Subject: Motorised robotic wheelchair for our first users

Hello,

We are a start-up writing navigation software for people who cannot steer a powered chair all day. We need a motorised wheelchair that drives itself, or follows the rider's hand. Ten a year is all we can place. Our first riders are waiting, so please avoid long lead times. Parts and shop work should come to about 12,000 euros a chair, with any tooling spread over the first ten.

Riders weigh up to 100 kg. The chair should do 6 km/h, climb a 1 in 12 ramp and stand on it with the power off. It must pass a door 750 mm wide and fit a lift car 1,250 mm deep. Two people lift it into a van, so keep it under 45 kg. If the drive fails, the rider or a helper must be able to move it by hand. A helper must be able to stop it at the chair or by radio.

We have 28.4 V, 2 A chargers for 25.6 V packs. Steady driving, ramp included, should draw no more than 450 W, and a charge should last an hour on level floors. Our computer board is 85 x 56 mm. Our depth camera is 90 x 25 x 25 mm with a 1/4 inch thread, and it needs a clear view ahead.

Either footrest must take 1,000 N, as in ISO 7176-8, and the backrest 400 N. Footrests should adjust by 25 mm and move aside for standing up. The rider needs a parking brake set by hand that withstands a 150 N pull, and a soft rest behind the head that takes 100 N. Most use is indoors, but a passing shower must not stop the chair.

Regards,
Head of user trials

The designer's answer:

## What the ramp and the rider ask

I take the heaviest case: 100 kg of rider and 45 kg of chair, or 1,420 N. With 2 % rolling drag, the ramp needs 1,420 × (0.083 + 0.02) = 147 N, which is 22 N m at each 305 mm radius wheel. Standing there takes 1,420 × 0.083 × 0.305 / 2 = 18 N m a wheel. At 6 km/h the wheels turn at 52 rpm.

## Choosing a drive that can also be pushed

| Choice | Taken | Alternative | Why it loses |
|---|---|---|---|
| Drive wheels | 24 inch with handrims | 300 mm power-chair wheels | The rider cannot reach them to push |
| Motor | Geared, inboard of the hub | Gearless hub motor | Its brake must hold 18 N m; behind 50:1 the brake needs 0.36 N m |
| Reduction | Belt, gear pair, ring gear | Ring gear and one 8.3:1 pair | With 18 teeth of module 1, the large gear has a 76 mm tip radius, but its shaft lies 64 mm from the axle, so it would cut the axle |
| Frame | Two flat side frames and a cross brace | One welded box | It needs a three-dimensional jig and a larger ageing oven, for ten chairs |
| Panels | Vacuum forming | Injection moulding | Ten chairs cannot repay the moulds |

The right drive is the left one turned over, so one set of pieces serves both sides.

## From 0.65 N m to the tyre

Each 24 V, 200 W brushed motor gives 0.65 N m. The stages are 24 to 60, 18 to 60 and 17 to 102 teeth: 2.5 × 3.33 × 6 = 50. At 87 % efficiency the wheel gets 0.65 × 50 × 0.87 = 28 N m, against the 22 needed. The controller's 20 A limit allows 56 N m for starting.

At that peak:

- **Belt:** 1.3 N m on an 11.5 mm radius pulls 113 N; a 9 mm 3MGT belt bears 180 N.
- **Last pinion:** 56 N m / 76.5 mm = 732 N at the teeth, or 779 N with the pressure angle. A 6002 bearing stands right behind the pinion and takes 779 × 44 / 31.5 = 1.1 kN of its 2.85 kN static rating.
- **Axle:** if all the weight is on the rear wheels, 711 N acts 40 mm from the receiver. That is 170 MPa in the 12 mm axle with its 4 mm bore, modest for 42CrMo4.

The axle is hollow for the hub light's lead. A partition keeps the ring gear's grease off the belt. A spring-applied 1 N m brake on the motor's tail holds 50 N m at the wheel. Its hand lever latches off for pushing. A soft boot turns with the lever and covers its slot in the motor cap, where rain would otherwise get in.

## A frame that welds flat

The side frames are 22 mm 6061 tube, with an 18 mm rail for the parking brake, welded and then aged. I allow 170 MPa at the welds.

- **Back posts:** 400 N at the backrest's top edge acts 578 mm above the top rail. Each post sees 200 × 578 = 116 N m, or 132 MPa at the top rail's weld with a 4 mm wall. A 2 mm wall would reach 200 MPa there. The bolt hole for the back bar, 420 mm below the load, sees about 164 MPa, but in metal with no weld.
- **Footrest hangers:** these are the tightest spot, at an estimated 156 MPa under 1,000 N. The foot stem reaches past the lower rail's weld at all three height settings to stiffen it there.
- **Seat bearers:** 1,000 N in the middle of one 20 mm square tube, over 394 mm, gives 125 MPa.
- **Caster stems:** the whole chair on one caster is about 1,400 N at 50 mm trail. That gives 413 MPa in a 12 mm alloy steel stem; 10 mm would see 713 MPa, too near the 750 or so at which quenched and tempered 42CrMo4 yields. The bar must be bought in that state.

Clamps tie the seat rails to the top rails and lock the cross brace open. Anti-tip rollers let the chair tilt back about 10 degrees before they touch.

## Parking, feet and head

A hand lever pushes a round steel shoe into each tyre through a toggle that passes dead centre against a stop. A pull of 150 N, 140 mm up the lever, gives 66 MPa in the 16 x 6 mm stainless bar at the stop. Clamps on a rail set the shoe's bite.

The footplates fold up through 90 degrees, held by spring friction. Three holes in each stem give 30 mm of travel along the hanger.

The head rest is a foam roll on a mast. At its pin's far end, 100 N × 215 mm gives 78 MPa in 16 x 2 mm tube. The stop box stands beside the roll, so the mast stands 133 mm left of the middle to bring the roll behind the rider's head. At 58 mm the roll would sit 75 mm too far right, and the head would lean on that hard box. The upper back screws lie 90 mm from the middle, which leaves room for the mast's weld.

## Pieces and processes for ten chairs

| Pieces | Material | Process and what it asks |
|---|---|---|
| Side frames, braces, hoop | 6061-T6 | Saw, bend, cope, weld, age; 3 mm vents where closed tubes meet |
| Drive plates, covers, axle blocks, footplates | 6061-T6 | Mill; bearing seats and dowel holes share a set-up |
| Axles, shafts, gears, foot and caster stems | 42CrMo4 | Turn; hob or shape teeth; grind pinion-shaft journals |
| Crosspiece, clamp bar, rims | 6063-T6 | Saw or roll bought sections |
| Tray, control box, lid, battery strap | 5052-H32 | Laser and brake; inside radius equals thickness |
| Caster forks, lock levers, links and arms | 304 | Laser, drill; levers bent, forks and shoe arms welded |
| Side panels, wheel discs | ABS | Vacuum form; panel flanges have 2 degrees of draft |
| Stick housing, mast head, motor caps | ASA | Print; no tools |
| Brake lever boots | TPU | Print; the bore grips the lever |
| Seat cushion, head roll | Foam under fabric or leather | Rout or turn, then cover |

Motors, brakes, encoders, belts, pulleys, bearings, tyres, battery and switches are bought.

## Power, stopping and cables

A 25.6 V, 12 Ah pack holds 307 Wh. On the ramp the wheels need 147 N × 1.67 m/s = 245 W. With 87 % for the gears, 80 % assumed for the motors and 40 W for electronics and brakes, the chair draws 245 / 0.87 / 0.8 + 40 = about 390 W. On the level the wheels need 28 N × 1.67 m/s = 47 W, and the chair about 110 W.

The radio stop, the mast's stop button and both brake levers' switches lie in one loop. Opening it cuts the drives and drops the brakes. Rain would reach the radio and the button's contacts past a bare lid, so a 1 mm rubber gasket closes the mast box.

Battery leads are 6 mm² behind a 40 A fuse, and motor leads 2.5 mm². All leads plug into the rear of the control box. Those for stick and camera run under the right motor and along the top rail. The camera stands beside the stick, so the stick does not block its view.

## Building and reaching it again

Side frames, drives, casters and control box are built on the bench. The frames are joined by the brace, clamps, tray and crosspiece; then come casters, footrests and drives. The seat, back, mast and stick follow.

The battery goes in last, from behind over the control box, and comes out the same way once the leads there are unplugged. A whole drive comes off after its axle nut and plugs.

## Check against the brief

| Target | Verdict |
|---|---|
| 100 kg rider | Met by calculation at rest for seat bearers (125 of 240 MPa), axles (170 of 750) and caster stems (413 of 750); missed at the footrest hangers; whole chair to be tested |
| 6 km/h, 1 in 12 ramp | Met by calculation uphill: 28 N m against 22. Missed downhill with a full pack, for want of a braking resistor |
| Stand on the ramp unpowered | Met by calculation: 50 N m against 18 |
| 750 mm door | Met: 673 mm over the hub lights, and 740 mm if both casters point outward. A trail of 60 mm would make that 760 mm; the 50 mm taken is to be tested for flutter |
| 1,250 mm lift | Met by the empty chair: 1,121 mm with footrests lowest. Whether toes stay within the other 129 mm is to be measured with riders |
| Under 45 kg | Planned 35 kg, may come nearer 40; to be weighed |
| Move by hand | Brakes release and handrims are fitted; drag of the geared motors to be tested |
| Stop at chair or by radio | Button and receiver are fitted, the helper's sender is not in the model yet. A stop on a descent can also pitch the rider out: a lap belt or gentler braking must be added; to be tested |
| 25.6 V, chargers | Met at the socket, which bears 7.5 A against 2 A; the three-pole XLR plug for each charger's lead has yet to be added to the parts |
| 450 W, one hour | About 390 W and over two hours estimated; to be tested |
| Computer and camera | Both have mounts; the camera's view past the rider's knees to be tested |
| Footrest 1,000 N | Missed: an estimated 156 of 170 MPa is too close where a break drops the rider; to be tested with stouter hangers |
| Backrest 400 N | 132 MPa at the posts' welds, 164 at a bolt hole; bending of the 12 mm ABS back frame to be worked out, whole back to be tested |
| Footrest adjustment, folding | Met: 30 mm, 90 degrees |
| Parking brake 150 N | Lever holds: 66 MPa of about 205 for 304; grip on the tyre to be tested |
| Head rest 100 N | Pin holds: 78 of 170 MPa; mast to be tested |
| Shower | To be tested |
| 12,000 euros | Not costed, so prices must be gathered before release; served by brushed motors, identical drives, printed housings and formed panels |
| Short lead times | Not shown: suppliers must be asked, first for motors, brakes and gears |

These weak spots stay open:

- The hangers have little margin. If one breaks, the rider falls: they need stouter tube, sized from tests of aged welds, and larger clamps for seat rails and stick with it.
- At the lowest setting the foot stems clear the ground by only 47 mm. I have to ask you how high the riders' door sills are.
- Only keyed plugs guard against reversed wiring; the control board must also block a reversed supply.
- With a full pack on a descent, the drives may cut out and the brakes close. That can pitch the rider out, so the motor supply needs a braking resistor for 1,420 × (0.083 − 0.02) × 1.67 = about 150 W at steady speed and for the higher peak while slowing, shielded because it runs hot. Still to be worked out are that peak, a place that sheds the heat away from rider and battery, and its switch and lead, as all eight sockets of the control box are taken. The model below has neither this resistor nor the stouter hangers and their clamps; all must be in it before release.

design.py (build123d, millimetres) builds the pieces and their assembly, and ends with product, the parts list, where each made piece names the folder of its shop programs. Its other words: bodies: what moves as one, the first standing still; joins: how the copies of a body hold; joints: a tree, each at 0 in the pose drawn; stops: copies that meet at the end of a range; loops: pins that close a linkage; couples: gears, screws, belts and cables; rolls: how it runs on the floor; cables: drawn only; order: each copy with the way it comes from, and how far; show: about six seconds of the product at work; along: threaded on before the wire is fixed; bends: pressed aside as the other moves; carries: the load of its use; yearly: how many are made in a year; spec: the ratings, loads, sizes and flows of such a product; drives: what moves each axis; tools: tool points with their payload. Part 1 of 5:

FILE: design.py
"""Self-driving wheelchair: a cross-braced tube frame on two geared hub drives.

x points to the rider's left, y to the rear, z up; the origin lies on the ground under the middle of the rear axle.
"""
import functools
import math
import re

from build123d import *


def sin(a):
    return math.sin(math.radians(a))


def cos(a):
    return math.cos(math.radians(a))


def polar(r, a, about=(0, 0)):
    return about[0] + r * cos(a), about[1] + r * sin(a)


def circle_of(r, count, first=0, about=(0, 0)):
    return [polar(r, first + 360 * k / count, about) for k in range(count)]


def corner(a, b, opposite):
    """The angle between sides a and b of a triangle."""
    return math.degrees(math.acos((a * a + b * b - opposite * opposite) / (2 * a * b)))


def bearing_to(a, b):
    return math.degrees(math.atan2(b[1] - a[1], b[0] - a[0]))


def hole(at, along, d, depth, **more):
    """A hole made in a jig. d is the thread's size if it has "tap"; "countersink" is the diameter of a 90 degree mouth."""
    return {"at": tuple(at), "along": tuple(along), "d": d, "depth": depth, **more}


def cross_hole(centre, along, d, across):
    """A hole right through a tube or bar that is so wide across."""
    return hole(Vector(centre) - Vector(along) * (across / 2), along, d, across + 2)


def cope(centre, along, d, across=26):
    """The fish-mouth by which a tube sits on another of diameter d."""
    return hole(Vector(centre) - Vector(along) * (across / 2), along, d, across + 8)


X, Y, Z = Vector(1, 0, 0), Vector(0, 1, 0), Vector(0, 0, 1)
SIDES = (1, -1)  # left, right
LOW = (Align.CENTER, Align.CENTER, Align.MIN)
CLEAR = {3: 3.4, 4: 4.5, 5: 5.5, 6: 6.6, 8: 8.5}
PITCH = {2: 0.4, 3: 0.5, 4: 0.7, 5: 0.8, 6: 1, 8: 1.25, 10: 1.5, 12: 1.75}
LEAD_IN = 0.5
GROMMET_HOLE, SMALL_GROMMET_HOLE = 12, 6
PIN_FIT = 0.03  # holes for pressed pins are reamed so much under size
BEARINGS = {"608": (8, 22, 7, 12.5), "6000": (10, 26, 8, 15.1), "6001": (12, 28, 8, 17.1), "6002": (15, 32, 9, 20.4)}  # bore, outside, width, inner ring
SEAT_D = {name: sizes[1] - 0.01 for name, sizes in BEARINGS.items()}  # N7

# ---- side frames, drawn in their own plane
WHEEL_R, WHEEL_X = 305, 270
FRAME_X, TUBE, WALL, BEND_R = 212, 22, 2, 50
SHORT = 5  # a coped tube ends so far from its mate's axis
TOP_Z, LOWER_Z, LOWER_END = 432, 205, 200
KNEE_Y, HANGER_LEAN, HANGER_END_Z = -506, 15, 140
UPRIGHT_YS = (-426, -150)
POST_Y, POST_TOP = 40, 640
SMALL_TUBE, SMALL_BEND_R = 18, 40
RAIL_WALL, THICK_WALL = 3, 4  # of top and lower rails; of front uprights, back posts and the mast foot
SOCKET_BORE, SOCKET_DEPTH, HANGER_DEPTH = 18.25, 75, 170  # for anti-tip arms and foot stems
LOCK_RAIL_Z, LOCK_RAIL_Y = 365, -206
RAIL_CAP, RAIL_CAP_HOLE = (20, 4), 5  # over each front upright
VENT = 3  # under the joints at both ends of uprights and lock rails, so that they vent in welding and drain after the bath
STICK_Y, STICK_KEY_Y = -446, -452  # the front post, and the hole under the rail that keeps its clamp upright
PANEL_BOLTS = ((-178, TOP_Z), (-20, TOP_Z), (POST_Y, 555))
TRAY_BOLT_YS = (-110, 160)
CELL, CROSSPIECE_CELLS, CROSSPIECE_L, CROSSPIECE_Y = 20, 5, 480, -262
BAR_SCREW_YS = (CROSSPIECE_Y - 2 * CELL, CROSSPIECE_Y + 2 * CELL)
BLOCK_BOLT, BLOCK_DOWEL_D, BLOCK_DOWEL_L = 30, 6, 32  # bolts above and below the axle; the dowel between them sets the toe
BACK_BAR_Z, SOCKET_BOLT = 590, 16
HANGER_UP = Vector(0, sin(HANGER_LEAN), cos(HANGER_LEAN))


def on_hanger(z):
    return Vector(0, KNEE_Y, TOP_Z) - HANGER_UP * ((TOP_Z - z) / cos(HANGER_LEAN))


STEM_BOLT_AT = on_hanger(HANGER_END_Z) + HANGER_UP * 22
TOP_RAIL_PATH = [(0, POST_Y - SHORT, TOP_Z), (0, KNEE_Y, TOP_Z), tuple(on_hanger(HANGER_END_Z))]
TOP_RAIL_HOLES = [cope((0, POST_Y, TOP_Z), -Z, TUBE), cross_hole(STEM_BOLT_AT, X, CLEAR[5], TUBE), *[cross_hole((0, y, z), X, CLEAR[5], TUBE) for y, z in PANEL_BOLTS[:2]],
                  hole((0, UPRIGHT_YS[0], TOP_Z + TUBE / 2), -Z, RAIL_CAP_HOLE, TUBE / 4), hole((0, STICK_KEY_Y, TOP_Z - TUBE / 2), Z, 5.2, TUBE / 4),
                  *[hole((0, y, TOP_Z - TUBE / 2), Z, VENT, TUBE / 4) for y in (*UPRIGHT_YS, LOCK_RAIL_Y)]]
HANGER_SOCKET = [hole(on_hanger(HANGER_END_Z), HANGER_UP, SOCKET_BORE, HANGER_DEPTH, point=True)]
LOWER_START = on_hanger(LOWER_Z).Y + SHORT
LOWER_RAIL_HOLES = [cope(on_hanger(LOWER_Z), -HANGER_UP, TUBE, 32), hole((0, LOWER_END, LOWER_Z), -Y, SOCKET_BORE, SOCKET_DEPTH, point=True),
                    *[cross_hole((0, y, LOWER_Z), -Z, CLEAR[d], TUBE) for d, ys in ((6, TRAY_BOLT_YS), (5, BAR_SCREW_YS)) for y in ys],
                    *[hole((0, y, LOWER_Z + TUBE / 2), -Z, VENT, TUBE / 4) for y in UPRIGHT_YS]]
UPRIGHT_SPAN = (LOWER_Z + SHORT, TOP_Z - SHORT)
UPRIGHT_HOLES = [cope((0, 0, z), Y, TUBE) for z in (LOWER_Z, TOP_Z)]
FRONT_UPRIGHT_HOLES = [*UPRIGHT_HOLES, hole((0, TUBE / 2, LOCK_RAIL_Z), -Y, VENT, TUBE / 4)]
POST_SPAN = (LOWER_Z + SHORT, POST_TOP)
BLOCK_BOLT_HOLES = [cross_hole((0, 0, WHEEL_R + s * BLOCK_BOLT), Y, CLEAR[6], TUBE) for s in SIDES]
POST_HOLES = [cope((0, 0, LOWER_Z), Y, TUBE), cross_hole((0, 0, PANEL_BOLTS[2][1]), X, CLEAR[5], TUBE), *BLOCK_BOLT_HOLES,
              cross_hole((0, 0, BACK_BAR_Z), Y, CLEAR[6], TUBE), cross_hole((0, 0, POST_TOP - SOCKET_BOLT), Y, CLEAR[5], TUBE)]
POST_DOWEL_HOLES = [cross_hole((0, 0, WHEEL_R), -Y, BLOCK_DOWEL_D + PIN_FIT, TUBE) | {"ream": BLOCK_DOWEL_D + PIN_FIT}]
LOCK_RAIL_PATH = [(0, UPRIGHT_YS[0] + SHORT, LOCK_RAIL_Z), (0, LOCK_RAIL_Y, LOCK_RAIL_Z), (0, LOCK_RAIL_Y, TOP_Z - SHORT)]
LOCK_RAIL_HOLES = [cope((0, UPRIGHT_YS[0], LOCK_RAIL_Z), -Z, TUBE), cope((0, LOCK_RAIL_Y, TOP_Z), Y, TUBE)]

# ---- cross brace and seat
BRACE_Y, BRACE_PIVOT, BRACE_TAIL, LUG_T, LUG_R = -178, (186, 219), 14, 6, 11
SEAT_RAIL_X, SEAT_RAIL_SPAN = 182, (-275, -65)
BRACE_RISE = bearing_to((-BRACE_PIVOT[0], BRACE_PIVOT[1]), (SEAT_RAIL_X, TOP_Z))
BRACE_LENGTH = (BRACE_PIVOT[0] + SEAT_RAIL_X) / cos(BRACE_RISE)
BRACE_CROSS = BRACE_PIVOT[0] / cos(BRACE_RISE)
BRACE_SPAN = (-BRACE_TAIL, BRACE_LENGTH - SHORT)
BRACE_HOLES = [cope((0, 0, BRACE_LENGTH), Y, TUBE), cross_hole((0, 0, 0), Y, CLEAR[6], TUBE), cross_hole((0, 0, BRACE_CROSS), Y, CLEAR[8], TUBE)]
CLAMP_X, CLAMP_L, CLAMP_W, CLAMP_GAP, CLAMP_H = (FRAME_X + SEAT_RAIL_X) / 2, 50, 20, 4, 16  # gap and height count from the rails' axes
CLAMP_HOLES = [hole((0, CLAMP_H, CLAMP_W / 2), -Y, CLEAR[6], CLAMP_H)]
BEARER_YS, BEARER, BEARER_L, PAN_SCREW_X = (-250, -90), 20, 444, 120  # bearers and their clamps
BEARER_Z = TOP_Z + CLAMP_H + BEARER / 2
BEARER_HOLES = [h for s in SIDES for h in (cross_hole((s * CLAMP_X, 0, 0), -Z, CLEAR[6], BEARER), hole((s * CLAMP_X, 0, BEARER / 2), -Z, 11, 5),
                                           cross_hole((s * PAN_SCREW_X, 0, 0), -Z, CLEAR[5], BEARER), hole((s * PAN_SCREW_X, 0, -BEARER / 2), Z, 13, 6))]
SEAT_W, SEAT_FRONT, SEAT_REAR, SEAT_FRONT_R, SEAT_REAR_R = 404, -366, -30, 110, 80
PAN_Z, PAN_T, FOAM_H, FOAM_EDGE_R, CLOTH = BEARER_Z + BEARER / 2, 4, 36, 30, 1
PAN_SCREWS = [(s * PAN_SCREW_X, y) for y in BEARER_YS for s in SIDES]
PAN_VENT, PAN_VENTS = 36, [(50 * k - 125, y) for k in range(6) for y in (-300, -215, -170, -125)]
PAN_HOLES = [hole((x, y, PAN_T), -Z, CLEAR[5], PAN_T + 2, countersink=11.2) for x, y in PAN_SCREWS]

# ---- crosspiece: 20 series slotted profile, 6 mm slots
SLOT = [(3.1, 0), (3.1, 1.8), (5.5, 1.8), (5.5, 3.4), (2.3, 6.6)]  # half a T-slot: across, deep
CORE, VOID = 4.2, (7, 12)
CLAMP_BAR_HOLES = [cross_hole((0, 0, s * FRAME_X), Y, CLEAR[5], CELL) for s in SIDES]

# ---- casters
CASTER_X, CASTER_R, TRAIL = 244, 76, 50  # 740 wide when both casters point outward, for a 750 door
HOUSING_Z, HOUSING_D, HOUSING_H = 176, 35, 100
CASTER_LUG_Z, CASTER_LUG_W, CASTER_LUG_H = 222, 18, 40
FORK_TOP, FORK_T, FORK_GAP, FORK_W, FORK_EYE_R, FORK_NECK = 170, 4, 42, 38, 13, 24
FORK_DROP, CROWN_T, CROWN_HOLE = FORK_TOP - CASTER_R, 8, 12.3
FORK_LEG_HOLES = [hole((TRAIL, -FORK_DROP, FORK_T), -Z, 8.2, FORK_T + 4)]
CASTER_HUB_D, CASTER_HUB_W, CASTER_RIM_R, CASTER_RIM_W, CASTER_GROOVE, CASTER_TYRE_W = 30, 30, 62, 20, (3, 8), 26
CASTER_SPOKES, CASTER_SPOKE_W, CASTER_WINDOW, CASTER_WINDOW_R = 3, 11, (19, 54), 5
STEM_STEP = HOUSING_Z - FORK_TOP
STEM_SHOULDER = STEM_STEP + HOUSING_H - 0.5
STEM_END = STEM_SHOULDER + 17


def seat_profile(name, low, high, waist, tighter=0):
    """The inside of a sleeve with a bearing seat and its lead-in at each end, from the top down."""
    r, w = (SEAT_D[name] - tighter) / 2, BEARINGS[name][2]
    return [(r + LEAD_IN, high), (r, high - LEAD_IN), (r, high - w), (waist / 2, high - w), (waist / 2, low + w), (r, low + w), (r, low + LEAD_IN), (r + LEAD_IN, low)]


HOUSING_OUT = [(HOUSING_D / 2 - 1, 0), (HOUSING_D / 2, 1), (HOUSING_D / 2, HOUSING_H - 1), (HOUSING_D / 2 - 1, HOUSING_H)]
HOUSING_IN = seat_profile("6001", 0, HOUSING_H, 25)
STEM_HEAD_D, STEM_HEAD_Z, STEM_FLATS = 20, -CROWN_T - 5, 17  # a bolt up through the crown
STEM_OUT = [(STEM_HEAD_D / 2 - 0.5, STEM_HEAD_Z), (STEM_HEAD_D / 2, STEM_HEAD_Z + 0.5), (STEM_HEAD_D / 2, -CROWN_T), (6, -CROWN_T),
            (6, STEM_SHOULDER - LEAD_IN), (5.5, STEM_SHOULDER), (5, STEM_SHOULDER), (5, STEM_END - 1), (4, STEM_END)]
STEM_SPACER_OUT, STEM_SPACER_BORE = [(8, 0), (8, HOUSING_H - 2 * BEARINGS["6001"][2])], 13
CASTER_OUT = [(CASTER_HUB_D / 2, -CASTER_HUB_W / 2), (CASTER_HUB_D / 2, -CASTER_RIM_W / 2), (CASTER_RIM_R - 1, -CASTER_RIM_W / 2), (CASTER_RIM_R, 1 - CASTER_RIM_W / 2)]
CASTER_OUT += [(r, -z) for r, z in CASTER_OUT[::-1]]
CASTER_IN = seat_profile("608", -CASTER_HUB_W / 2, CASTER_HUB_W / 2, 18, 0.06)  # tighter in acetal

# ---- footrests, drawn about the point where the pin crosses the stem
FOOT_Z, FOOT_STEM_D, FOOT_KNUCKLE_R, FOOT_PIN_D = 100, 18, 10, 12
FOOT_STEM_TOP, FOOT_STEM_BORE = 205, (14, 100)  # at every setting the stem reaches well past the lower rail's weld
FOOT_REAR, FOOT_FRONT, FOOT_REACH, FOOT_T, FOOT_BOSS_END, FOOT_EDGE_R = -11.5, -126, 190, 12, -108, 3
FOOT_BOLT, FOOT_SETTINGS = (STEM_BOLT_AT - on_hanger(FOOT_Z)).length, (0, 15, 30)  # for the length of the rider's leg
FOOT_LUG, FOOT_HEEL, FOOT_JAW, FOOT_CORNER = (24, -34, 27), -30, 6, 6.5  # the lug's reach, front and top; the heel's reach; the rear end of both; inside corners
FOOT_LOW = -FOOT_KNUCKLE_R - FOOT_T
FOOT_STEM_OUT = [(FOOT_KNUCKLE_R - 1, FOOT_LOW), (FOOT_KNUCKLE_R, FOOT_LOW + 1), (FOOT_KNUCKLE_R, FOOT_LUG[2] + 1), (FOOT_STEM_D / 2, FOOT_LUG[2] + 4), (FOOT_STEM_D / 2, FOOT_STEM_TOP - 1), (FOOT_STEM_D / 2 - 1, FOOT_STEM_TOP)]
FOOT_STEM_HOLES = [cross_hole((0, 0, 0), Y, FOOT_PIN_D, 2 * FOOT_KNUCKLE_R) | {"ream": FOOT_PIN_D}, hole((0, 0, FOOT_STEM_TOP), -Z, *FOOT_STEM_BORE, point=True),
                   *[cross_hole((0, 0, FOOT_BOLT + step), X, CLEAR[5], FOOT_STEM_D) for step in FOOT_SETTINGS]]
FOOT_SIDE = [(FOOT_LUG[0], FOOT_LUG[1], 4), (FOOT_KNUCKLE_R, FOOT_LUG[1], FOOT_CORNER), (FOOT_KNUCKLE_R, FOOT_BOSS_END, 2)]  # corners: x, y, radius
FOOT_RIM = [(-FOOT_REACH, FOOT_FRONT, 30), (-FOOT_REACH, FOOT_REAR, 18), (FOOT_HEEL, FOOT_REAR, FOOT_CORNER), (FOOT_HEEL, FOOT_JAW, 4)]
FOOT_TREAD = [(FOOT_LUG[0], FOOT_REAR, 0), *FOOT_SIDE, (-14, FOOT_BOSS_END, FOOT_CORNER), (-32, FOOT_FRONT, 12), *FOOT_RIM, (-FOOT_KNUCKLE_R, FOOT_JAW, 2), (-FOOT_KNUCKLE_R, FOOT_REAR, FOOT_CORNER)]
FOOT_EDGE = [(40, FOOT_FRONT, 0), *FOOT_RIM, (0, FOOT_JAW, 5), (0, 30, 0), (40, 30, 0)]  # the rounded edge runs out past the hinge
FOOT_BOSS = [(FOOT_LUG[0], FOOT_REAR, 0), *FOOT_SIDE, (-FOOT_KNUCKLE_R, FOOT_BOSS_END, 0), (-FOOT_KNUCKLE_R, FOOT_REAR, 0)]
FOOT_LUG_CORNERS = [(FOOT_KNUCKLE_R, FOOT_JAW, 2), (FOOT_LUG[0], FOOT_JAW, 4), FOOT_SIDE[0], (FOOT_KNUCKLE_R, FOOT_LUG[1], 2)]
FOOT_SKIN, FOOT_RIB, FOOT_SLOTS = 2, 4, [(-178, -36), (-186, 6), (-186, 6), (-176, -28)]  # ribs under the tread
FOOT_SLOT_W = (FOOT_REAR - FOOT_FRONT - FOOT_RIB) / len(FOOT_SLOTS) - FOOT_RIB
FOOT_EYES = [hole((0, y, 0), way, FOOT_PIN_D + 0.1, (FOOT_REAR - FOOT_BOSS_END) / 2 + 2) for y, way in ((FOOT_REAR, -Y), (FOOT_BOSS_END, Y))]
FOOT_SPRING = (14, 20, 4.2)  # bore, outside, fitted height: its friction keeps the plate up
FOOT_PIN_SHOULDER, FOOT_PIN_HEAD = FOOT_SPRING[2] - FOOT_BOSS_END, -FOOT_KNUCKLE_R - 3
FOOT_PIN_OUT = [(7.5, FOOT_PIN_HEAD), (8, FOOT_PIN_HEAD + LEAD_IN), (8, -FOOT_KNUCKLE_R), (6.015, -FOOT_KNUCKLE_R), (6.015, FOOT_KNUCKLE_R - 1), (5.98, FOOT_KNUCKLE_R), (5.98, FOOT_PIN_SHOULDER - LEAD_IN),
                (5.5, FOOT_PIN_SHOULDER), (4, FOOT_PIN_SHOULDER), (4, FOOT_PIN_SHOULDER + 12), (3, FOOT_PIN_SHOULDER + 13)]

# ---- anti-tip arms
TIP_KNEE_Y, TIP_DROOP, ROLLER_D, ROLLER_W, ROLLER_CLEAR, TIP_TAIL = 265, 50, 50, 19, 60, 18
TIP_WAY = Vector(0, cos(TIP_DROOP), -sin(TIP_DROOP))
ROLLER_AT = Vector(0, TIP_KNEE_Y, LOWER_Z) + TIP_WAY * ((LOWER_Z - ROLLER_CLEAR - ROLLER_D / 2) / sin(TIP_DROOP))
TIP_PATH = [(0, LOWER_END - SOCKET_DEPTH + 5, LOWER_Z), (0, TIP_KNEE_Y, LOWER_Z), tuple(ROLLER_AT + TIP_WAY * TIP_TAIL)]
TIP_HOLES = [cross_hole((0, TRAY_BOLT_YS[1], LOWER_Z), -Z, CLEAR[6], SMALL_TUBE), cross_hole(ROLLER_AT, X, CLEAR[6], SMALL_TUBE)]
ROLLER_OUT = [(ROLLER_D / 2 - 3, 0), (ROLLER_D / 2, 3), (ROLLER_D / 2, ROLLER_W - 3), (ROLLER_D / 2 - 3, ROLLER_W)]
ROLLER_BORE = 10.2

# ---- parking locks, drawn as seen from the left about the lever's pivot: a toggle that passes dead centre
LOCK_AT, LOCK_PLATE_T, LOCK_T, LOCK_WASHER = (-394, 403), 8, 6, 0.5
LOCK_CLAMP_YS, LOCK_CLAMP_W, LOCK_CLAMP_L, LOCK_CLAMP_SCREW = (-374, -338), 42, 15, 15  # they slide on the rail to set the shoe's bite
LOCK_CLAMP_HOLES = [hole((s * LOCK_CLAMP_SCREW, -CLAMP_H, LOCK_CLAMP_L / 2), Y, CLEAR[5], CLAMP_H) for s in SIDES]
LOCK_CRANK, LOCK_LINK, LOCK_W, LOCK_SWING, LOCK_ARM_SWING = 22, 28, 16, 50, 18
LOCK_ARM_PIVOT, LOCK_ARM, SHOE_AT, SHOE_D, SHOE_L = (63, -7), 40, (83, -46), 12, 46
LOCK_B = (0, -LOCK_CRANK)
LOCK_C = polar(LOCK_LINK, bearing_to(LOCK_B, LOCK_ARM_PIVOT) - corner(LOCK_LINK, math.dist(LOCK_B, LOCK_ARM_PIVOT), LOCK_ARM), LOCK_B)
LOCK_STOP_D, LOCK_STOP_ARM = 6, 27
LOCK_STOPS = [((LOCK_W + LOCK_STOP_D) / 2, LOCK_STOP_ARM), polar(-(LOCK_W + LOCK_STOP_D) / 2, LOCK_SWING, polar(LOCK_STOP_ARM, LOCK_SWING + 90))]
LOCK_BOLTS = [(y - LOCK_AT[0], LOCK_RAIL_Z - LOCK_AT[1] + s * LOCK_CLAMP_SCREW) for y in LOCK_CLAMP_YS for s in SIDES]
LOCK_PLATE_HOLES = [*[hole((*p, LOCK_PLATE_T), -Z, 5, LOCK_PLATE_T + 4, tap=5) for p in ((0, 0), LOCK_ARM_PIVOT, *LOCK_BOLTS)],
                    *[hole((*p, LOCK_PLATE_T), -Z, LOCK_STOP_D - PIN_FIT, LOCK_PLATE_T + 4, ream=LOCK_STOP_D - PIN_FIT) for p in LOCK_STOPS]]
PIVOT_EYE, PIVOT_HEAD, PIVOT_SLOT, PIVOT_TIP_ROOM = 8.4, (15, 3), (1.5, 1.5), 6
PIVOT_D = PIVOT_EYE - 0.06
PIVOT_L = LOCK_T + LOCK_WASHER + 0.8  # the wave washer takes up the tolerance of the plate
PIVOT_OUT = [(2, -LOCK_T), (2.5, 0.5 - LOCK_T), (2.5, -1.1), (1.9, -1.1), (1.9, 0), (PIVOT_D / 2, 0), (PIVOT_D / 2, PIVOT_L), (PIVOT_HEAD[0] / 2, PIVOT_L),
             (PIVOT_HEAD[0] / 2, PIVOT_L + PIVOT_HEAD[1] - 0.6), (PIVOT_HEAD[0] / 2 - 0.6, PIVOT_L + PIVOT_HEAD[1])]
LEVER_KNEE, LEVER_JOG, LEVER_JOG_ANGLE, LEVER_TOP, LEVER_BEND_R = 48, 28, 35, 160, 6.5
LEVER_MIDDLE = [(-LOCK_CRANK - LOCK_W, LOCK_T / 2), (LEVER_KNEE, LOCK_T / 2), (LEVER_KNEE + LEVER_JOG * cos(LEVER_JOG_ANGLE) / sin(LEVER_JOG_ANGLE), LOCK_T / 2 + LEVER_JOG), (LEVER_TOP, LOCK_T / 2 + LEVER_JOG)]
LEVER_HOLES = [hole((0, 0, LOCK_T), -Z, PIVOT_EYE, LOCK_T + 3), hole((*LOCK_B, LOCK_T), -Z, 5, LOCK_T + 4, tap=5)]
LINK_HOLES = [hole((x, 0, LOCK_T), -Z, PIVOT_EYE, LOCK_T + 3) for x in (0, LOCK_LINK)]
SHOE_SPIGOT = 8
ARM_HOLES = [hole((*LOCK_ARM_PIVOT, LOCK_T), -Z, PIVOT_EYE, LOCK_T + 3), hole((*LOCK_C, LOCK_T), -Z, 5, LOCK_T + 4, tap=5), hole((*SHOE_AT, LOCK_T), -Z, SHOE_SPIGOT + 0.1, LOCK_T + 4)]
SHOE_OUT = [(SHOE_SPIGOT / 2 - 0.5, -LOCK_T - 1), (SHOE_SPIGOT / 2, -LOCK_T - 0.5), (SHOE_SPIGOT / 2, 0), (SHOE_D / 2, 0), (SHOE_D / 2, SHOE_L - 1), (SHOE_D / 2 - 1, SHOE_L)]
GRIP_SIZE, GRIP_DEPTH, GRIP_ROOM = (23, 14, 50), 45, 0.5

# ---- hub drive. z runs outward from the fixed plate's inboard face, x forward; the right unit is the left one turned over
UNIT_X, AXLE_D, AXLE_BORE = 230, 12, 4
MID = WHEEL_X - UNIT_X
MOTOR_TEETH, PULLEY_TEETH, BELT_TEETH, BELT_PITCH, BELT_W = 24, 60, 85, 3, 9  # 3MGT, which bears 180 N: the peak torque pulls 113 N
FIRST_MODULE, FIRST_TEETH, GEAR_TEETH = 1, 18, 60
RING_MODULE, SECOND_TEETH, RING_TEETH = 1.5, 17, 102
BACKLASH = 0.08
RATIO = PULLEY_TEETH / MOTOR_TEETH * GEAR_TEETH / FIRST_TEETH * RING_TEETH / SECOND_TEETH  # 50
BIG_R, SMALL_R = (n * BELT_PITCH / (2 * math.pi) for n in (PULLEY_TEETH, MOTOR_TEETH))
BELT_FREE = BELT_TEETH * BELT_PITCH - math.pi * (BIG_R + SMALL_R)
BELT_CENTRES = (BELT_FREE + math.sqrt(BELT_FREE ** 2 - 8 * (BIG_R - SMALL_R) ** 2)) / 4
SECOND_R, SECOND_ANGLE, FIRST_R, MOTOR_R = RING_MODULE * (RING_TEETH - SECOND_TEETH) / 2, -52, 54, 64
FIRST_ANGLE = SECOND_ANGLE + corner(SECOND_R, FIRST_R, FIRST_MODULE * (FIRST_TEETH + GEAR_TEETH) / 2)
MOTOR_ANGLE = FIRST_ANGLE + corner(FIRST_R, MOTOR_R, BELT_CENTRES)
SECOND_AT, FIRST_AT, MOTOR_AT = polar(SECOND_R, SECOND_ANGLE), polar(FIRST_R, FIRST_ANGLE), polar(MOTOR_R, MOTOR_ANGLE)
GEAR_LINE = bearing_to(SECOND_AT, FIRST_AT)
PLATE_D, PLATE_T, PLATE_RIM, SPIGOT_D = 198, 10, 6, 188
PLATE_POCKETS, PLATE_WEB = [((-54, 2), 62), ((-36, -59), 40), ((-24, 62), 44)], 3.5
TORQUE_PINS, TORQUE_PIN_D, TORQUE_PIN_L = [(-14, 30), (-14, -30)], 8, 18
PLATE_SEATS = [(FIRST_AT, "6000", 21), (SECOND_AT, "6001", 23)]  # place, bearing, bore of the lip behind it
MOTOR_SCREW_R, MOTOR_HOLE, MOTOR_SLACK, MOTOR_COUNTERBORE = 26, 12, 6.5, (12, 5.5)  # the slack tensions the belt
MOTOR_SCREWS = circle_of(MOTOR_SCREW_R, 4, MOTOR_ANGLE + 45, MOTOR_AT)
COVER_SCREWS = [polar(38, 200, SECOND_AT), polar(38, 0, SECOND_AT), polar(20, 20, FIRST_AT), polar(20, 150, FIRST_AT)]
COVER_DOWELS, DOWEL_D = [polar(38, 135, SECOND_AT), polar(38, 30, SECOND_AT)], 4
COVER_ROOM, COVER_H, COVER_BOSS_H, COVER_WALL = 14, 17, 26, 3.5
COVER_POCKETS = [(FIRST_AT, 14.5), (SECOND_AT, 32.5)]
PARTITION_SCREWS, PARTITION_TOP, PARTITION_WALL = circle_of(85, 3, 26), 36.5, 2.5
CARRIER_D, CARRIER_FLANGE_D, CARRIER_FLANGE, CARRIER_TOP, CARRIER_BORE = 38, 54, PLATE_T + 4, 40, 32.01  # H7: the bearing behind the second pinion floats in it
CARRIER_SCREW_R, CARRIER_SCREW_ANGLES, CARRIER_DOWEL_ANGLES = 23, (-72, 72, 180), (-126, 126)  # from the line to the first shaft
CARRIER_SCREWS, CARRIER_DOWELS = ([polar(CARRIER_SCREW_R, GEAR_LINE + a, SECOND_AT) for a in angles] for angles in (CARRIER_SCREW_ANGLES, CARRIER_DOWEL_ANGLES))
CARRIER_WINDOW = (62, 26)  # diameter and top of the room for the large pulley
CARRIER_OUT = [(CARRIER_FLANGE_D / 2, PLATE_T), (CARRIER_FLANGE_D / 2, CARRIER_FLANGE), (CARRIER_D / 2, CARRIER_FLANGE), (CARRIER_D / 2, CARRIER_TOP - LEAD_IN), (CARRIER_D / 2 - LEAD_IN, CARRIER_TOP)]
CARRIER_IN = [(CARRIER_BORE / 2, CARRIER_TOP), (CARRIER_BORE / 2, PLATE_T + LEAD_IN), (CARRIER_BORE / 2 + LEAD_IN, PLATE_T)]
BLOCK_L, BLOCK_NOSE, BLOCK_H, BLOCK_PIN_DEPTH = 34, 14, 80, 11
BLOCK_BACK = POST_Y - SHORT
BLOCK_HOLES = [hole((TUBE / 2 - POST_Y - 1, s * BLOCK_BOLT, FRAME_X - UNIT_X), X, 6, 20, tap=6, tap_depth=16) for s in SIDES]
BLOCK_DOWEL_X = BLOCK_DOWEL_L - POST_Y - TUBE / 2 + 1
BLOCK_DOWEL_HOLE = hole((TUBE / 2 - POST_Y - 1.5, 0, FRAME_X - UNIT_X), X, BLOCK_DOWEL_D - PIN_FIT, 13.5, countersink=10, point=True)
FIRST_FACE, GEAR_FACE, SECOND_FACE, RING_FACE = (-12, -1), (-11.5, -1.5), (41, 55), (42, 54)
SHAFT_START, PULLEY_Z, PULLEY_L, PULLEY_HUB_L, FLAT = -COVER_ROOM - 8, 11.5, 20.2, 7.5, 0.8
SHAFT_END, SECOND_START, SECOND_ROOM = 32, -COVER_ROOM - 0.5, (14, -COVER_ROOM - 1)
SET_SCREW_Z = PULLEY_Z + PULLEY_L - PULLEY_HUB_L / 2
KEY_W, KEY_L, KEY_Z, KEY_DEPTH, KEYWAY_TOP = 4, 10, -5.5, 2.5, 7.8  # DIN 6885
PULLEY_KEY_Z, PULLEY_KEYS = 18, {8: (2, 1.2, 1), 10: (3, 1.8, 1.4)}  # by the shaft's diameter: width, depth in the shaft, depth in the hub; DIN 6885
FIRST_TIP, GEAR_TIP, SECOND_TIP = (m * (n + 2) / 2 for m, n in ((FIRST_MODULE, FIRST_TEETH), (FIRST_MODULE, GEAR_TEETH), (RING_MODULE, SECOND_TEETH)))
FIRST_JOURNAL, SECOND_JOURNAL, PINION_JOURNAL = 10.008 / 2, 12.011 / 2, 15.011 / 2  # m5
COVER_JOURNAL = 9.99 / 2  # g5: the cover slides on with its bearing
FIRST_FLOAT = 0.3  # between the first shaft's shoulder and the cover's bearing
FIRST_SHOULDER = FIRST_FLOAT - COVER_ROOM
PINION_BEARING_Z = CARRIER_TOP - BEARINGS["6002"][2]
FIRST_OUT = [(4.5, SHAFT_START), (COVER_JOURNAL, SHAFT_START + LEAD_IN), (COVER_JOURNAL, FIRST_SHOULDER), (7, FIRST_SHOULDER), (7, FIRST_FACE[0]), (FIRST_TIP, FIRST_FACE[0]), (FIRST_TIP, FIRST_FACE[1]),
             (7, FIRST_FACE[1]), (7, 0), (FIRST_JOURNAL, 0), (FIRST_JOURNAL, 8), (4.99, 9), (4.99, SHAFT_END - LEAD_IN), (4.5, SHAFT_END)]
SECOND_OUT = [(5.5, SECOND_START), (SECOND_JOURNAL, SECOND_START + LEAD_IN), (SECOND_JOURNAL, 8), (7.45, 8), (7.45, PINION_BEARING_Z - 1), (PINION_JOURNAL, PINION_BEARING_Z), (PINION_JOURNAL, CARRIER_TOP),
              (9.5, CARRIER_TOP), (9.5, SECOND_FACE[0]), (SECOND_TIP, SECOND_FACE[0]), (SECOND_TIP, SECOND_FACE[1] - LEAD_IN), (SECOND_TIP - LEAD_IN, SECOND_FACE[1])]
SECOND_GROOVE = (11.5, GEAR_FACE[0] - 1.1, GEAR_FACE[0])  # DIN 471, 12 x 1
GEAR_OUT = [(GEAR_TIP, GEAR_FACE[0]), (GEAR_TIP, GEAR_FACE[1]), (8.5, GEAR_FACE[1]), (8.5, 0)]
GEAR_BORE, GEAR_HOLES = 12.02, [hole((*p, GEAR_FACE[1]), -Z, 10, 14) for p in circle_of(19, 6, 30)]
RING_D, RING_SCREWS = 180, circle_of(85, 6)
RING_TIP = RING_MODULE * (RING_TEETH / 2 - 0.8)  # shortened, to clear the pinion's root
RING_OUT = [(RING_D / 2 - 0.03, RING_FACE[0]), (RING_D / 2 - 0.03, RING_FACE[1] - LEAD_IN), (RING_D / 2 - 0.53, RING_FACE[1])]
RING_HOLES = [hole((*p, RING_FACE[1]), -Z, 5, 16, tap=5) for p in RING_SCREWS]
DRUM_LIP, DRUM_FACE, DRUM_WALL, DRUM_IN_R, DRUM_OUT_R, FLANGE_R, FLANGE_T = PLATE_RIM + 1, 66, 6, SPIGOT_D / 2 + 1, 98, 109, 3
FLANGE_Z = 2 * MID - DRUM_FACE
SLEEVE_D, SLEEVE_SPAN, SLEEVE_FLANGE_D, SLEEVE_SCREWS = 42, (17, 71), 72, circle_of(29, 4, 45)
DRUM_OUT = [(DRUM_OUT_R, DRUM_LIP), (DRUM_OUT_R, FLANGE_Z), (FLANGE_R, FLANGE_Z), (FLANGE_R, DRUM_FACE)]
DRUM_WAIST = (2 * DRUM_OUT_R, FLANGE_Z + FLANGE_T, DRUM_FACE - FLANGE_T)
DRUM_IN = [(SLEEVE_D / 2 + LEAD_IN, DRUM_FACE), (SLEEVE_D / 2, DRUM_FACE - LEAD_IN), (SLEEVE_D / 2, DRUM_FACE - DRUM_WALL), (80, DRUM_FACE - DRUM_WALL), (80, RING_FACE[1]), (RING_D / 2, RING_FACE[1]),
           (RING_D / 2, RING_FACE[1] - 5), (RING_D / 2 + 1, RING_FACE[1] - 6), (DRUM_IN_R, RING_FACE[1] - 6), (DRUM_IN_R, DRUM_LIP + 1), (DRUM_IN_R + 1, DRUM_LIP)]
SLEEVE_OUT = [(SLEEVE_D / 2 - 1, SLEEVE_SPAN[0]), (SLEEVE_D / 2 - 0.02, SLEEVE_SPAN[0] + 1), (SLEEVE_D / 2 - 0.02, DRUM_FACE), (SLEEVE_FLANGE_D / 2, DRUM_FACE), (SLEEVE_FLANGE_D / 2, SLEEVE_SPAN[1])]
SLEEVE_IN = seat_profile("6002", *SLEEVE_SPAN, 28)
SLEEVE_HOLES = [hole((*p, SLEEVE_SPAN[1]), -Z, CLEAR[5], 8) for p in SLEEVE_SCREWS]
AXLE_START, LIGHT_Z, AXLE_END = -BLOCK_L - 19, 78, 89
AXLE_OUT = [(5, AXLE_START), (5.98, AXLE_START + 1), (5.98, -1), (6.015, 0), (6.015, PLATE_T), (12, PLATE_T), (12, 14), (10, 14), (10, SLEEVE_SPAN[0]), (7.5, SLEEVE_SPAN[0]),
            (7.5, LIGHT_Z - LEAD_IN), (7, LIGHT_Z), (5, LIGHT_Z), (5, AXLE_END - 0.7), (4.3, AXLE_END)]
AXLE_HOLES = [hole((0, 0, AXLE_START), Z, 5, 9, tap=5, pitch=0.5, tap_depth=7)]  # for the light's M5 receptacle
AXLE_GROOVE = (14.3, SLEEVE_SPAN[1], SLEEVE_SPAN[1] + 1.1)  # DIN 471, 15 x 1
MOTOR_D, MOTOR_L, MOTOR_SHAFT, MOTOR_LEAD_Z = 76, 92, 8, -76
BRAKE_D, BRAKE_L, BRAKE_SCREWS = 56, 29, circle_of(24, 3, 90)
ENCODER_PLATE_T, ENCODER_D, ENCODER_H, ENCODER_SCREWS = 3, 34, 12, circle_of(23, 2)
ENCODER_Z = BRAKE_L + ENCODER_PLATE_T
ENCODER_PLATE_HOLES = [hole((*p, ENCODER_PLATE_T), -Z, 3, 6, tap=3) for p in ENCODER_SCREWS]
CAP_D, CAP_L, CAP_WALL, CAP_FLANGE, CAP_SCREWS = 63, 50, 2, 3, circle_of(35, 3, 90)
CAP_OUTLETS, CAP_PAD = (14, ENCODER_Z + ENCODER_H / 2), CAP_D / 2 + 1  # brake lead and encoder lead, on a flat for their grommets
CAP_NOTCH, CAP_NOTCH_ROOM = SMALL_GROMMET_HOLE, 11  # open to the rim, so that the cap slides on past the brake's lead
RELEASE_ANGLE, RELEASE_SWING, RELEASE_Z, RELEASE_REACH, RELEASE_SLOT = 180, 30, 12, 62, (24, 6)  # the brake's hand lever latches, so that the chair can be pushed; its switch opens the stop loop
RELEASE_CAM = (21, 7.6, 20)  # inner radius, height, arc
BOOT_ARC, BOOT_H, BOOT_T, BOOT_NECK = 84, 11, 2, (8, 11)  # the skirt covers the slot at both ends of the lever's swing; the neck's diameter and length

# ---- drive wheel: 24 x 1 1/4 tyre on a 540 bead seat
RIM_IN_R, RIM_BED_R, RIM_OUT_R, RIM_W, TYRE_W = 255, 270, 276, 24, 33
RIM_HALF = [(RIM_IN_R, 8), (RIM_IN_R + 2.5, RIM_W / 2), (RIM_OUT_R, RIM_W / 2), (RIM_OUT_R, RIM_W / 2 - 2), (RIM_BED_R, RIM_W / 2 - 2)]
RIM_ROOM_HALF = [(RIM_IN_R + 2.4, 7.5), (RIM_IN_R + 4, RIM_W / 2 - 1.8), (RIM_BED_R - 1.6, RIM_W / 2 - 1.8)]
RIM_SECTION, RIM_ROOM = ([*half, *[(r, -z) for r, z in half[::-1]]] for half in (RIM_HALF, RIM_ROOM_HALF))
SPOKES, SPOKE_D, SPOKE_R, SPOKE_LEAD, SPOKE_ELBOW, NIPPLE_R = 24, 2, 104.5, 10, 4.6, RIM_IN_R + 2


def lacing(k):
    """Spoke k: its head on the flange, the way into the flange, its elbow and its nipple's seat. Sides alternate, and so do leading and trailing spokes."""
    a, inward = (k + 0.5) * 360 / SPOKES, Z if k % 2 else -Z
    head = Vector(*polar(SPOKE_R, a + (SPOKE_LEAD if k // 2 % 2 else -SPOKE_LEAD)), FLANGE_Z if k % 2 else DRUM_FACE)
    return head, inward, head + inward * SPOKE_ELBOW, Vector(*polar(NIPPLE_R, a), MID)


LACING = [lacing(k) for k in range(SPOKES)]
SPOKE_WAYS = [(seat - elbow).normalized() for _, _, elbow, seat in LACING]
NIPPLE_BORE, NIPPLE_ACCESS, NIPPLE_SINK = 4.3, 7, 16
HANDRIM_R, HANDRIM_D, HANDRIM_WALL, HANDRIM_Z, STUD_D = 262, 16, 1, 90, 10
STUDS = circle_of(HANDRIM_R, 6, 15)
STUD_L = HANDRIM_Z - HANDRIM_D / 2 - MID - RIM_W / 2
STUD_THREAD = 14
RIM_HOLES = [*[h for (*_, seat), way in zip(LACING, SPOKE_WAYS) for h in (hole(seat + way * NIPPLE_SINK, -way, NIPPLE_ACCESS, NIPPLE_SINK - 0.8, point=True), hole(seat + way * NIPPLE_SINK, -way, NIPPLE_BORE, NIPPLE_SINK + 5))],
             *[cross_hole((*p, MID), -Z, CLEAR[5], RIM_W) for p in STUDS]]
LENS_SCREWS, STANDOFF_L = circle_of(58, 4), 30
DRUM_HOLES = [*[hole(head, inward, 2.6, FLANGE_T + 1.5) for head, inward, *_ in LACING], *[hole((*p, DRUM_FACE), -Z, CLEAR[5], 15) for p in RING_SCREWS],
              *[hole((*p, DRUM_FACE), -Z, 5, DRUM_WALL + 4, tap=5) for p in SLEEVE_SCREWS], *[hole((*p, DRUM_FACE), -Z, 4, DRUM_WALL + 4, tap=4) for p in LENS_SCREWS]]
DISC_Z, DISC_T = DRUM_FACE + STANDOFF_L, 1.7
DISC_INSIDE = [(0, DISC_Z), (99, DISC_Z), (105, DISC_Z - 9), (232, DISC_Z - 17), (248, DISC_Z - 31)]  # boss, its flank, the cone, the edge
DISC_BLEND, DISC_HOLE, DISC_SLIT = 6, 90, (124, 128, 214, 5)  # slit: angle, from, to, width
LENS_Z, LENS_D, LENS_EYE_D, LENS_H, LENS_LUG, LENS_WALL = DISC_Z + DISC_T, 100, 56, 9, (15, 4), 2
LIGHT_D, LIGHT_HOLE, LIGHT_PLUG_AT, BOARD_T = 82, 10.3, (-19, 0), 1.6

# ---- side panels and mudguards, drawn as seen from the left about the axle
PANEL_X, PANEL_H, PANEL_T, PANEL_FOOT, PANEL_REAR, PANEL_CORNER, PANEL_DRAFT = 228, 16, 2.6, 115, 72, 14, 2
PANEL_SHEET, DISC_SHEET = 3, 2  # before they thin over the tool
GUARD_R, GUARD_T, GUARD_SPAN, GUARD_ARC, GUARD_TAB_ARC, GUARD_MID = 316.5, 1.5, (6, 56), 89, 62, 24.5
GUARD_CORNER = 10
GUARD_SCREW_Z, GUARD_SCREW_ANGLES = 11, (-25, 0, 25)

# ---- backrest: frame and mesh follow one arc about the lumbar line
BACK_R, BACK_T, BACK_SPACER, BACK_BAR, BACK_BAR_L = 1500, 12, 20, (25, 5), 448
BACK_Y = POST_Y - TUBE / 2 - BACK_BAR[1] - BACK_SPACER - BACK_T
BACK_FOOT, BACK_HIP, BACK_WAIST, BACK_SHOULDER, BACK_CORNER, BACK_CROWN = (176, -82), (203, 10), (206, 130), (220, 265), (248, 378), 424  # half width, height along the arc
BACK_BORDER, BACK_RAIL_W, BACK_TOP_ANGLE, BACK_LOW_X, BACK_TOP_X, MESH_INSET = 36, 30, 11.5, 180, 90, 2  # the upper screws stay clear of the mast's weld
BACK_INSERT = (8, 9.5)  # hole and length of an M6 heat-set insert
BACK_BAR_HOLES = [cross_hole((s * x, 0, 0), Y, CLEAR[6], BACK_BAR[1]) for s in SIDES for x in (FRAME_X, BACK_LOW_X)]


def on_back(x, angle, behind):
    """A point so far behind the frame's front, with the lumbar line as origin, and the way to the rear there."""
    rear = Vector(0, cos(angle), -sin(angle))
    return Vector(x, BACK_R, 0) - rear * (BACK_R - behind), rear


BACK_MOUNTS = [on_back(s * x, a, BACK_T) for x, a in ((BACK_LOW_X, 0), (BACK_TOP_X, BACK_TOP_ANGLE)) for s in SIDES]
BACK_HOLES = [hole(p, -rear, BACK_INSERT[0], BACK_T + 4) for p, rear in BACK_MOUNTS]
BACK_AT = Vector(0, BACK_Y, BACK_BAR_Z)
HOOP_TOP, HOOP_KINK_Z = BACK_AT + on_back(0, BACK_TOP_ANGLE, BACK_T + BACK_SPACER + TUBE / 2)[0], 745
HOOP_LEAN = bearing_to((HOOP_KINK_Z, POST_Y), (HOOP_TOP.Z, HOOP_TOP.Y))
HOOP_PATH = [(FRAME_X, POST_Y, POST_TOP), (FRAME_X, POST_Y, HOOP_KINK_Z), (FRAME_X, HOOP_TOP.Y, HOOP_TOP.Z)]
HOOP_PATH += [(-x, y, z) for x, y, z in HOOP_PATH[::-1]]
HOOP_HOLES = [h for s in SIDES for h in (cross_hole((s * FRAME_X, POST_Y, POST_TOP + SOCKET_BOLT), Y, CLEAR[5], TUBE), cross_hole(HOOP_TOP + X * s * BACK_TOP_X, BACK_MOUNTS[2][1], CLEAR[6], TUBE))]
HOOP_SOCKET_D, HOOP_SOCKET_L, HOOP_SOCKET_BORE = 30, 60, 22.25
HOOP_SOCKET_OUT = [(HOOP_SOCKET_D / 2 - 1.5, -HOOP_SOCKET_L / 2), (HOOP_SOCKET_D / 2, 1.5 - HOOP_SOCKET_L / 2), (HOOP_SOCKET_D / 2, HOOP_SOCKET_L / 2 - 1.5), (HOOP_SOCKET_D / 2 - 1.5, HOOP_SOCKET_L / 2)]
HOOP_SOCKET_HOLES = [cross_hole((0, 0, s * SOCKET_BOLT), Y, CLEAR[5], HOOP_SOCKET_D) for s in SIDES]

# ---- mast, drawn from the hoop's top bar and leaning with it
MAST_X, MAST_FOOT_D, MAST_FOOT_SPAN, MAST_D, MAST_PIN_Z = 133, TUBE, (SHORT, 192), 16, 178  # so far left that the roll's middle is the rider's
MAST_PIN_HOLE = 5.1  # close on its bolt, so that the mast does not turn
HEAD_LOW, HEAD_HIGH, HEAD_WALL, HEAD_ROOM_X, HEAD_BOLT_ZS, HEAD_WELD_ROOM = (-16, -22, 228), (96, 42, 336), 3, 22, (238, 256), 26
ROLL_Z, ROLL_D, ROLL_L, ROLL_END_R, ROLL_PIN_SPAN = 280, 110, 232, 36, (-215, 16)
MAST_SPAN = (150, ROLL_Z - SHORT)
MAST_FOOT_HOLES = [cope((0, 0, 0), X, TUBE), hole((0, 0, MAST_FOOT_SPAN[1]), -Z, MAST_D + 0.25, 48, point=True), cross_hole((0, 0, MAST_PIN_Z), X, MAST_PIN_HOLE, MAST_FOOT_D)]
MAST_HOLES = [cope((0, 0, ROLL_Z), X, MAST_D, 20), cross_hole((0, 0, MAST_PIN_Z), X, MAST_PIN_HOLE, MAST_D), *[cross_hole((0, 0, z), Y, CLEAR[5], MAST_D) for z in HEAD_BOLT_ZS]]
ROLL_SEAM, ROLL_SLEEVE_L = 0.5, ROLL_L - ROLL_END_R  # degrees between the sleeve's sewn edges, and its length
STOP_AT, STOP_HOLE, AERIAL_AT, AERIAL_L, RADIO_AT, HEAD_LEAD_AT = (72, 262), 22.3, (30, -10), 200, (65, 310), (32, 28)
HEAD_LID_SCREWS = [(x, z) for x in (HEAD_ROOM_X - 5, HEAD_HIGH[0] - 6) for z in (HEAD_LOW[2] + 6, HEAD_HIGH[2] - 6)]
CORD, POST_CORD, CAMERA_CORD, TIE_T = 4.5, 6, 3.2, 1.2
MAST_TIE_ZS, RAIL_TIE_YS = (35, 135), (-320, -355)
LID_T, PILOT = 3, (2.3, 10)  # pilot holes take 2.9 tapping screws

# ---- front post, on the right top rail
STICK_BLOCK_SPAN, STICK_BLOCK_W, STICK_BLOCK_Z, STICK_CAP_L, STICK_SCREW_X = (-16, 50), 44, (2, 48), 20, 16.5
STICK_BLOCK_TAIL = (8, 17)  # from here back, and so high, it stands clear of the rail's cap
STICK_POST_D, STICK_POST_DEPTH, STICK_REACH, STICK_BOX_Z, STICK_BOX = 14, 28, 24, 645, (56, 90, 55)
STICK_SCREWS = [(s * STICK_SCREW_X, STICK_KEY_Y - STICK_Y) for s in SIDES]
STICK_SET_Z, STICK_SET_DEPTH = STICK_BLOCK_Z[1] - 12, 5  # the set screw enters a hole in the post, so that stick and camera point ahead
STICK_BLOCK_HOLES = [hole((0, STICK_BLOCK_SPAN[0], STICK_SET_Z), Y, 6, 14, tap=6, tap_depth=11)]
STICK_CAP_HOLES = [*[hole((x, -CLAMP_H, STICK_CAP_L / 2), Y, CLEAR[5], CLAMP_H) for x, _ in STICK_SCREWS], hole((0, -CLAMP_H, STICK_CAP_L / 2), Y, 5, 10, tap=5)]
STICK_POST_PATH = [(0, 0, TOP_Z + STICK_BLOCK_Z[1] - STICK_POST_DEPTH), (0, 0, 520), (0, -STICK_REACH, 588), (0, -STICK_REACH, STICK_BOX_Z)]
STICK_BOLT, STICK_SOCKET, STICK_FLOOR = 11, (24, 22), 8
STICK_POST_HOLES = [cross_hole((0, -STICK_REACH, STICK_BOX_Z - STICK_BOLT), X, CLEAR[4], STICK_POST_D), hole((0, -STICK_POST_D / 2, TOP_Z + STICK_SET_Z), Y, 6.2, STICK_SET_DEPTH)]
STICK_BOX_Y, JOYSTICK_Y, CAMERA_AT, CAMERA, STICK_LEAD_AT = 8, -12, (76, 0), (90, 25, 25), (14, 18)  # the camera looks past the stick
SHELF, SHELF_TOP, SHELF_SEAT, FENCE = [((12, 36), 12), (CAMERA_AT, 12), ((92, 10), 7)], 75, 10, (40, 3, 5)  # the fence behind the camera keeps its aim
TRIPOD_D, TRIPOD_PITCH = 6.35, 1.27  # 1/4-20 UNC
SWITCH_AT, SWITCH_CUT, GAUGE_AT, GAUGE_D, CHARGE_Z, CHARGE_L = (8, 27), (19.2, 12.9), (-15, 34), 12, 27, 22  # on/off toward the rider, battery gauge on top, charge socket outboard
STICK_GASKET_T, STICK_GASKET_SQUEEZE = 1, 0.2  # under the lid

STICK_LID_X = STICK_BOX[0] / 2 + STICK_GASKET_T - STICK_GASKET_SQUEEZE
HEAD_LID_Y = HEAD_HIGH[1] + STICK_GASKET_T - STICK_GASKET_SQUEEZE  # the mast box has a gasket of the same sheet
STICK_LID_SCREWS = [(STICK_BOX_Y + s * (STICK_BOX[1] / 2 - 6), z) for s in SIDES for z in (6, STICK_BOX[2] - 6)]

# ---- tray, battery and control box
TRAY_Z, TRAY_T, TRAY_W, TRAY_SPAN, TRAY_LIP = LOWER_Z - TUBE / 2, 2, 448, (-145, 220), 20
BATTERY, BATTERY_Y, TERMINALS = (150, 180, 80), -38, [(40, 76), (-40, 76)]
BATTERY_STOPS = [(s * 45, BATTERY_Y + t * (BATTERY[1] / 2 + 5)) for s in SIDES for t in SIDES]
FUSE, FUSE_BORE = (20, 18, 15), 8.4
STRAP_YS, STRAP_W, STRAP_T, STRAP_FOOT, STRAP_BOLT_X = (-104, 10), 25, 2, 30, 93
BOX, BOX_Y, BOX_T, BUFFER, BUFFERS = (300, 150, 60), 135, 1.5, 15, [(s * 75, t * 52) for s in SIDES for t in SIDES]
BOX_Z, BOX_LID_LIPS, BOX_LID_GAP, BOX_SCREW_YS, BOX_SCREW_Z, CLINCH_HOLE = TRAY_Z + BUFFER, (22, 9), 2, (-50, 50), 48, 5.4
GASKET_T, GASKET_W, GASKET_SQUEEZE, CORNER_SEAL = 3, 8, 1, 7
BOX_LID_Z = BOX[2] + GASKET_T - GASKET_SQUEEZE
SOCKET_NAMES = ("right motor", "right signal", "post", "camera", "battery", "mast", "left signal", "left motor")
SOCKET_XS, SOCKET_Z, SOCKET_D = [-126 + 36 * k for k in range(len(SOCKET_NAMES))], 36, 20
BOARD, BOARD_AT, BOARD_Z, BOARD_HOLES = (170, 100), (-15, -17), 10, [(x, t * 45) for x in (-80, 13, 80) for t in SIDES]
BOARD_PLUGS = {"supply": (0, -37), "contactor": (0, -15), "right motor": (-74, -24), "left motor": (74, -24), "right signal": (-59, 42), "post": (-30, 42), "coil": (-76, 22), "switch": (-8, 42), "mast": (28, 42),
               "left signal": (59, 42), "computer": (66, 22)}
COMPUTER, COMPUTER_AT, COMPUTER_HOLES = (56, 85), (110, -20), [(s * 24.5, t * 29 - 10) for s in SIDES for t in SIDES]
BOX_STANDOFFS = [(cx + x, cy + y) for (cx, cy), holes in ((BOARD_AT, BOARD_HOLES), (COMPUTER_AT, COMPUTER_HOLES)) for x, y in holes]
CONTACTOR, CONTACTOR_AT, CONTACTOR_EARS = (30, 34, 32), (-124, -22), [(0, s * 24) for s in SIDES]


# ======== features that many pieces share; they act on the part or sketch that is being built

def peg(d, z0, z1, at=((0, 0),), mode=Mode.ADD):
    with Locations(*[(x, y, min(z0, z1)) for x, y in at]):
        Cylinder(d / 2, abs(z1 - z0), align=LOW, mode=mode)
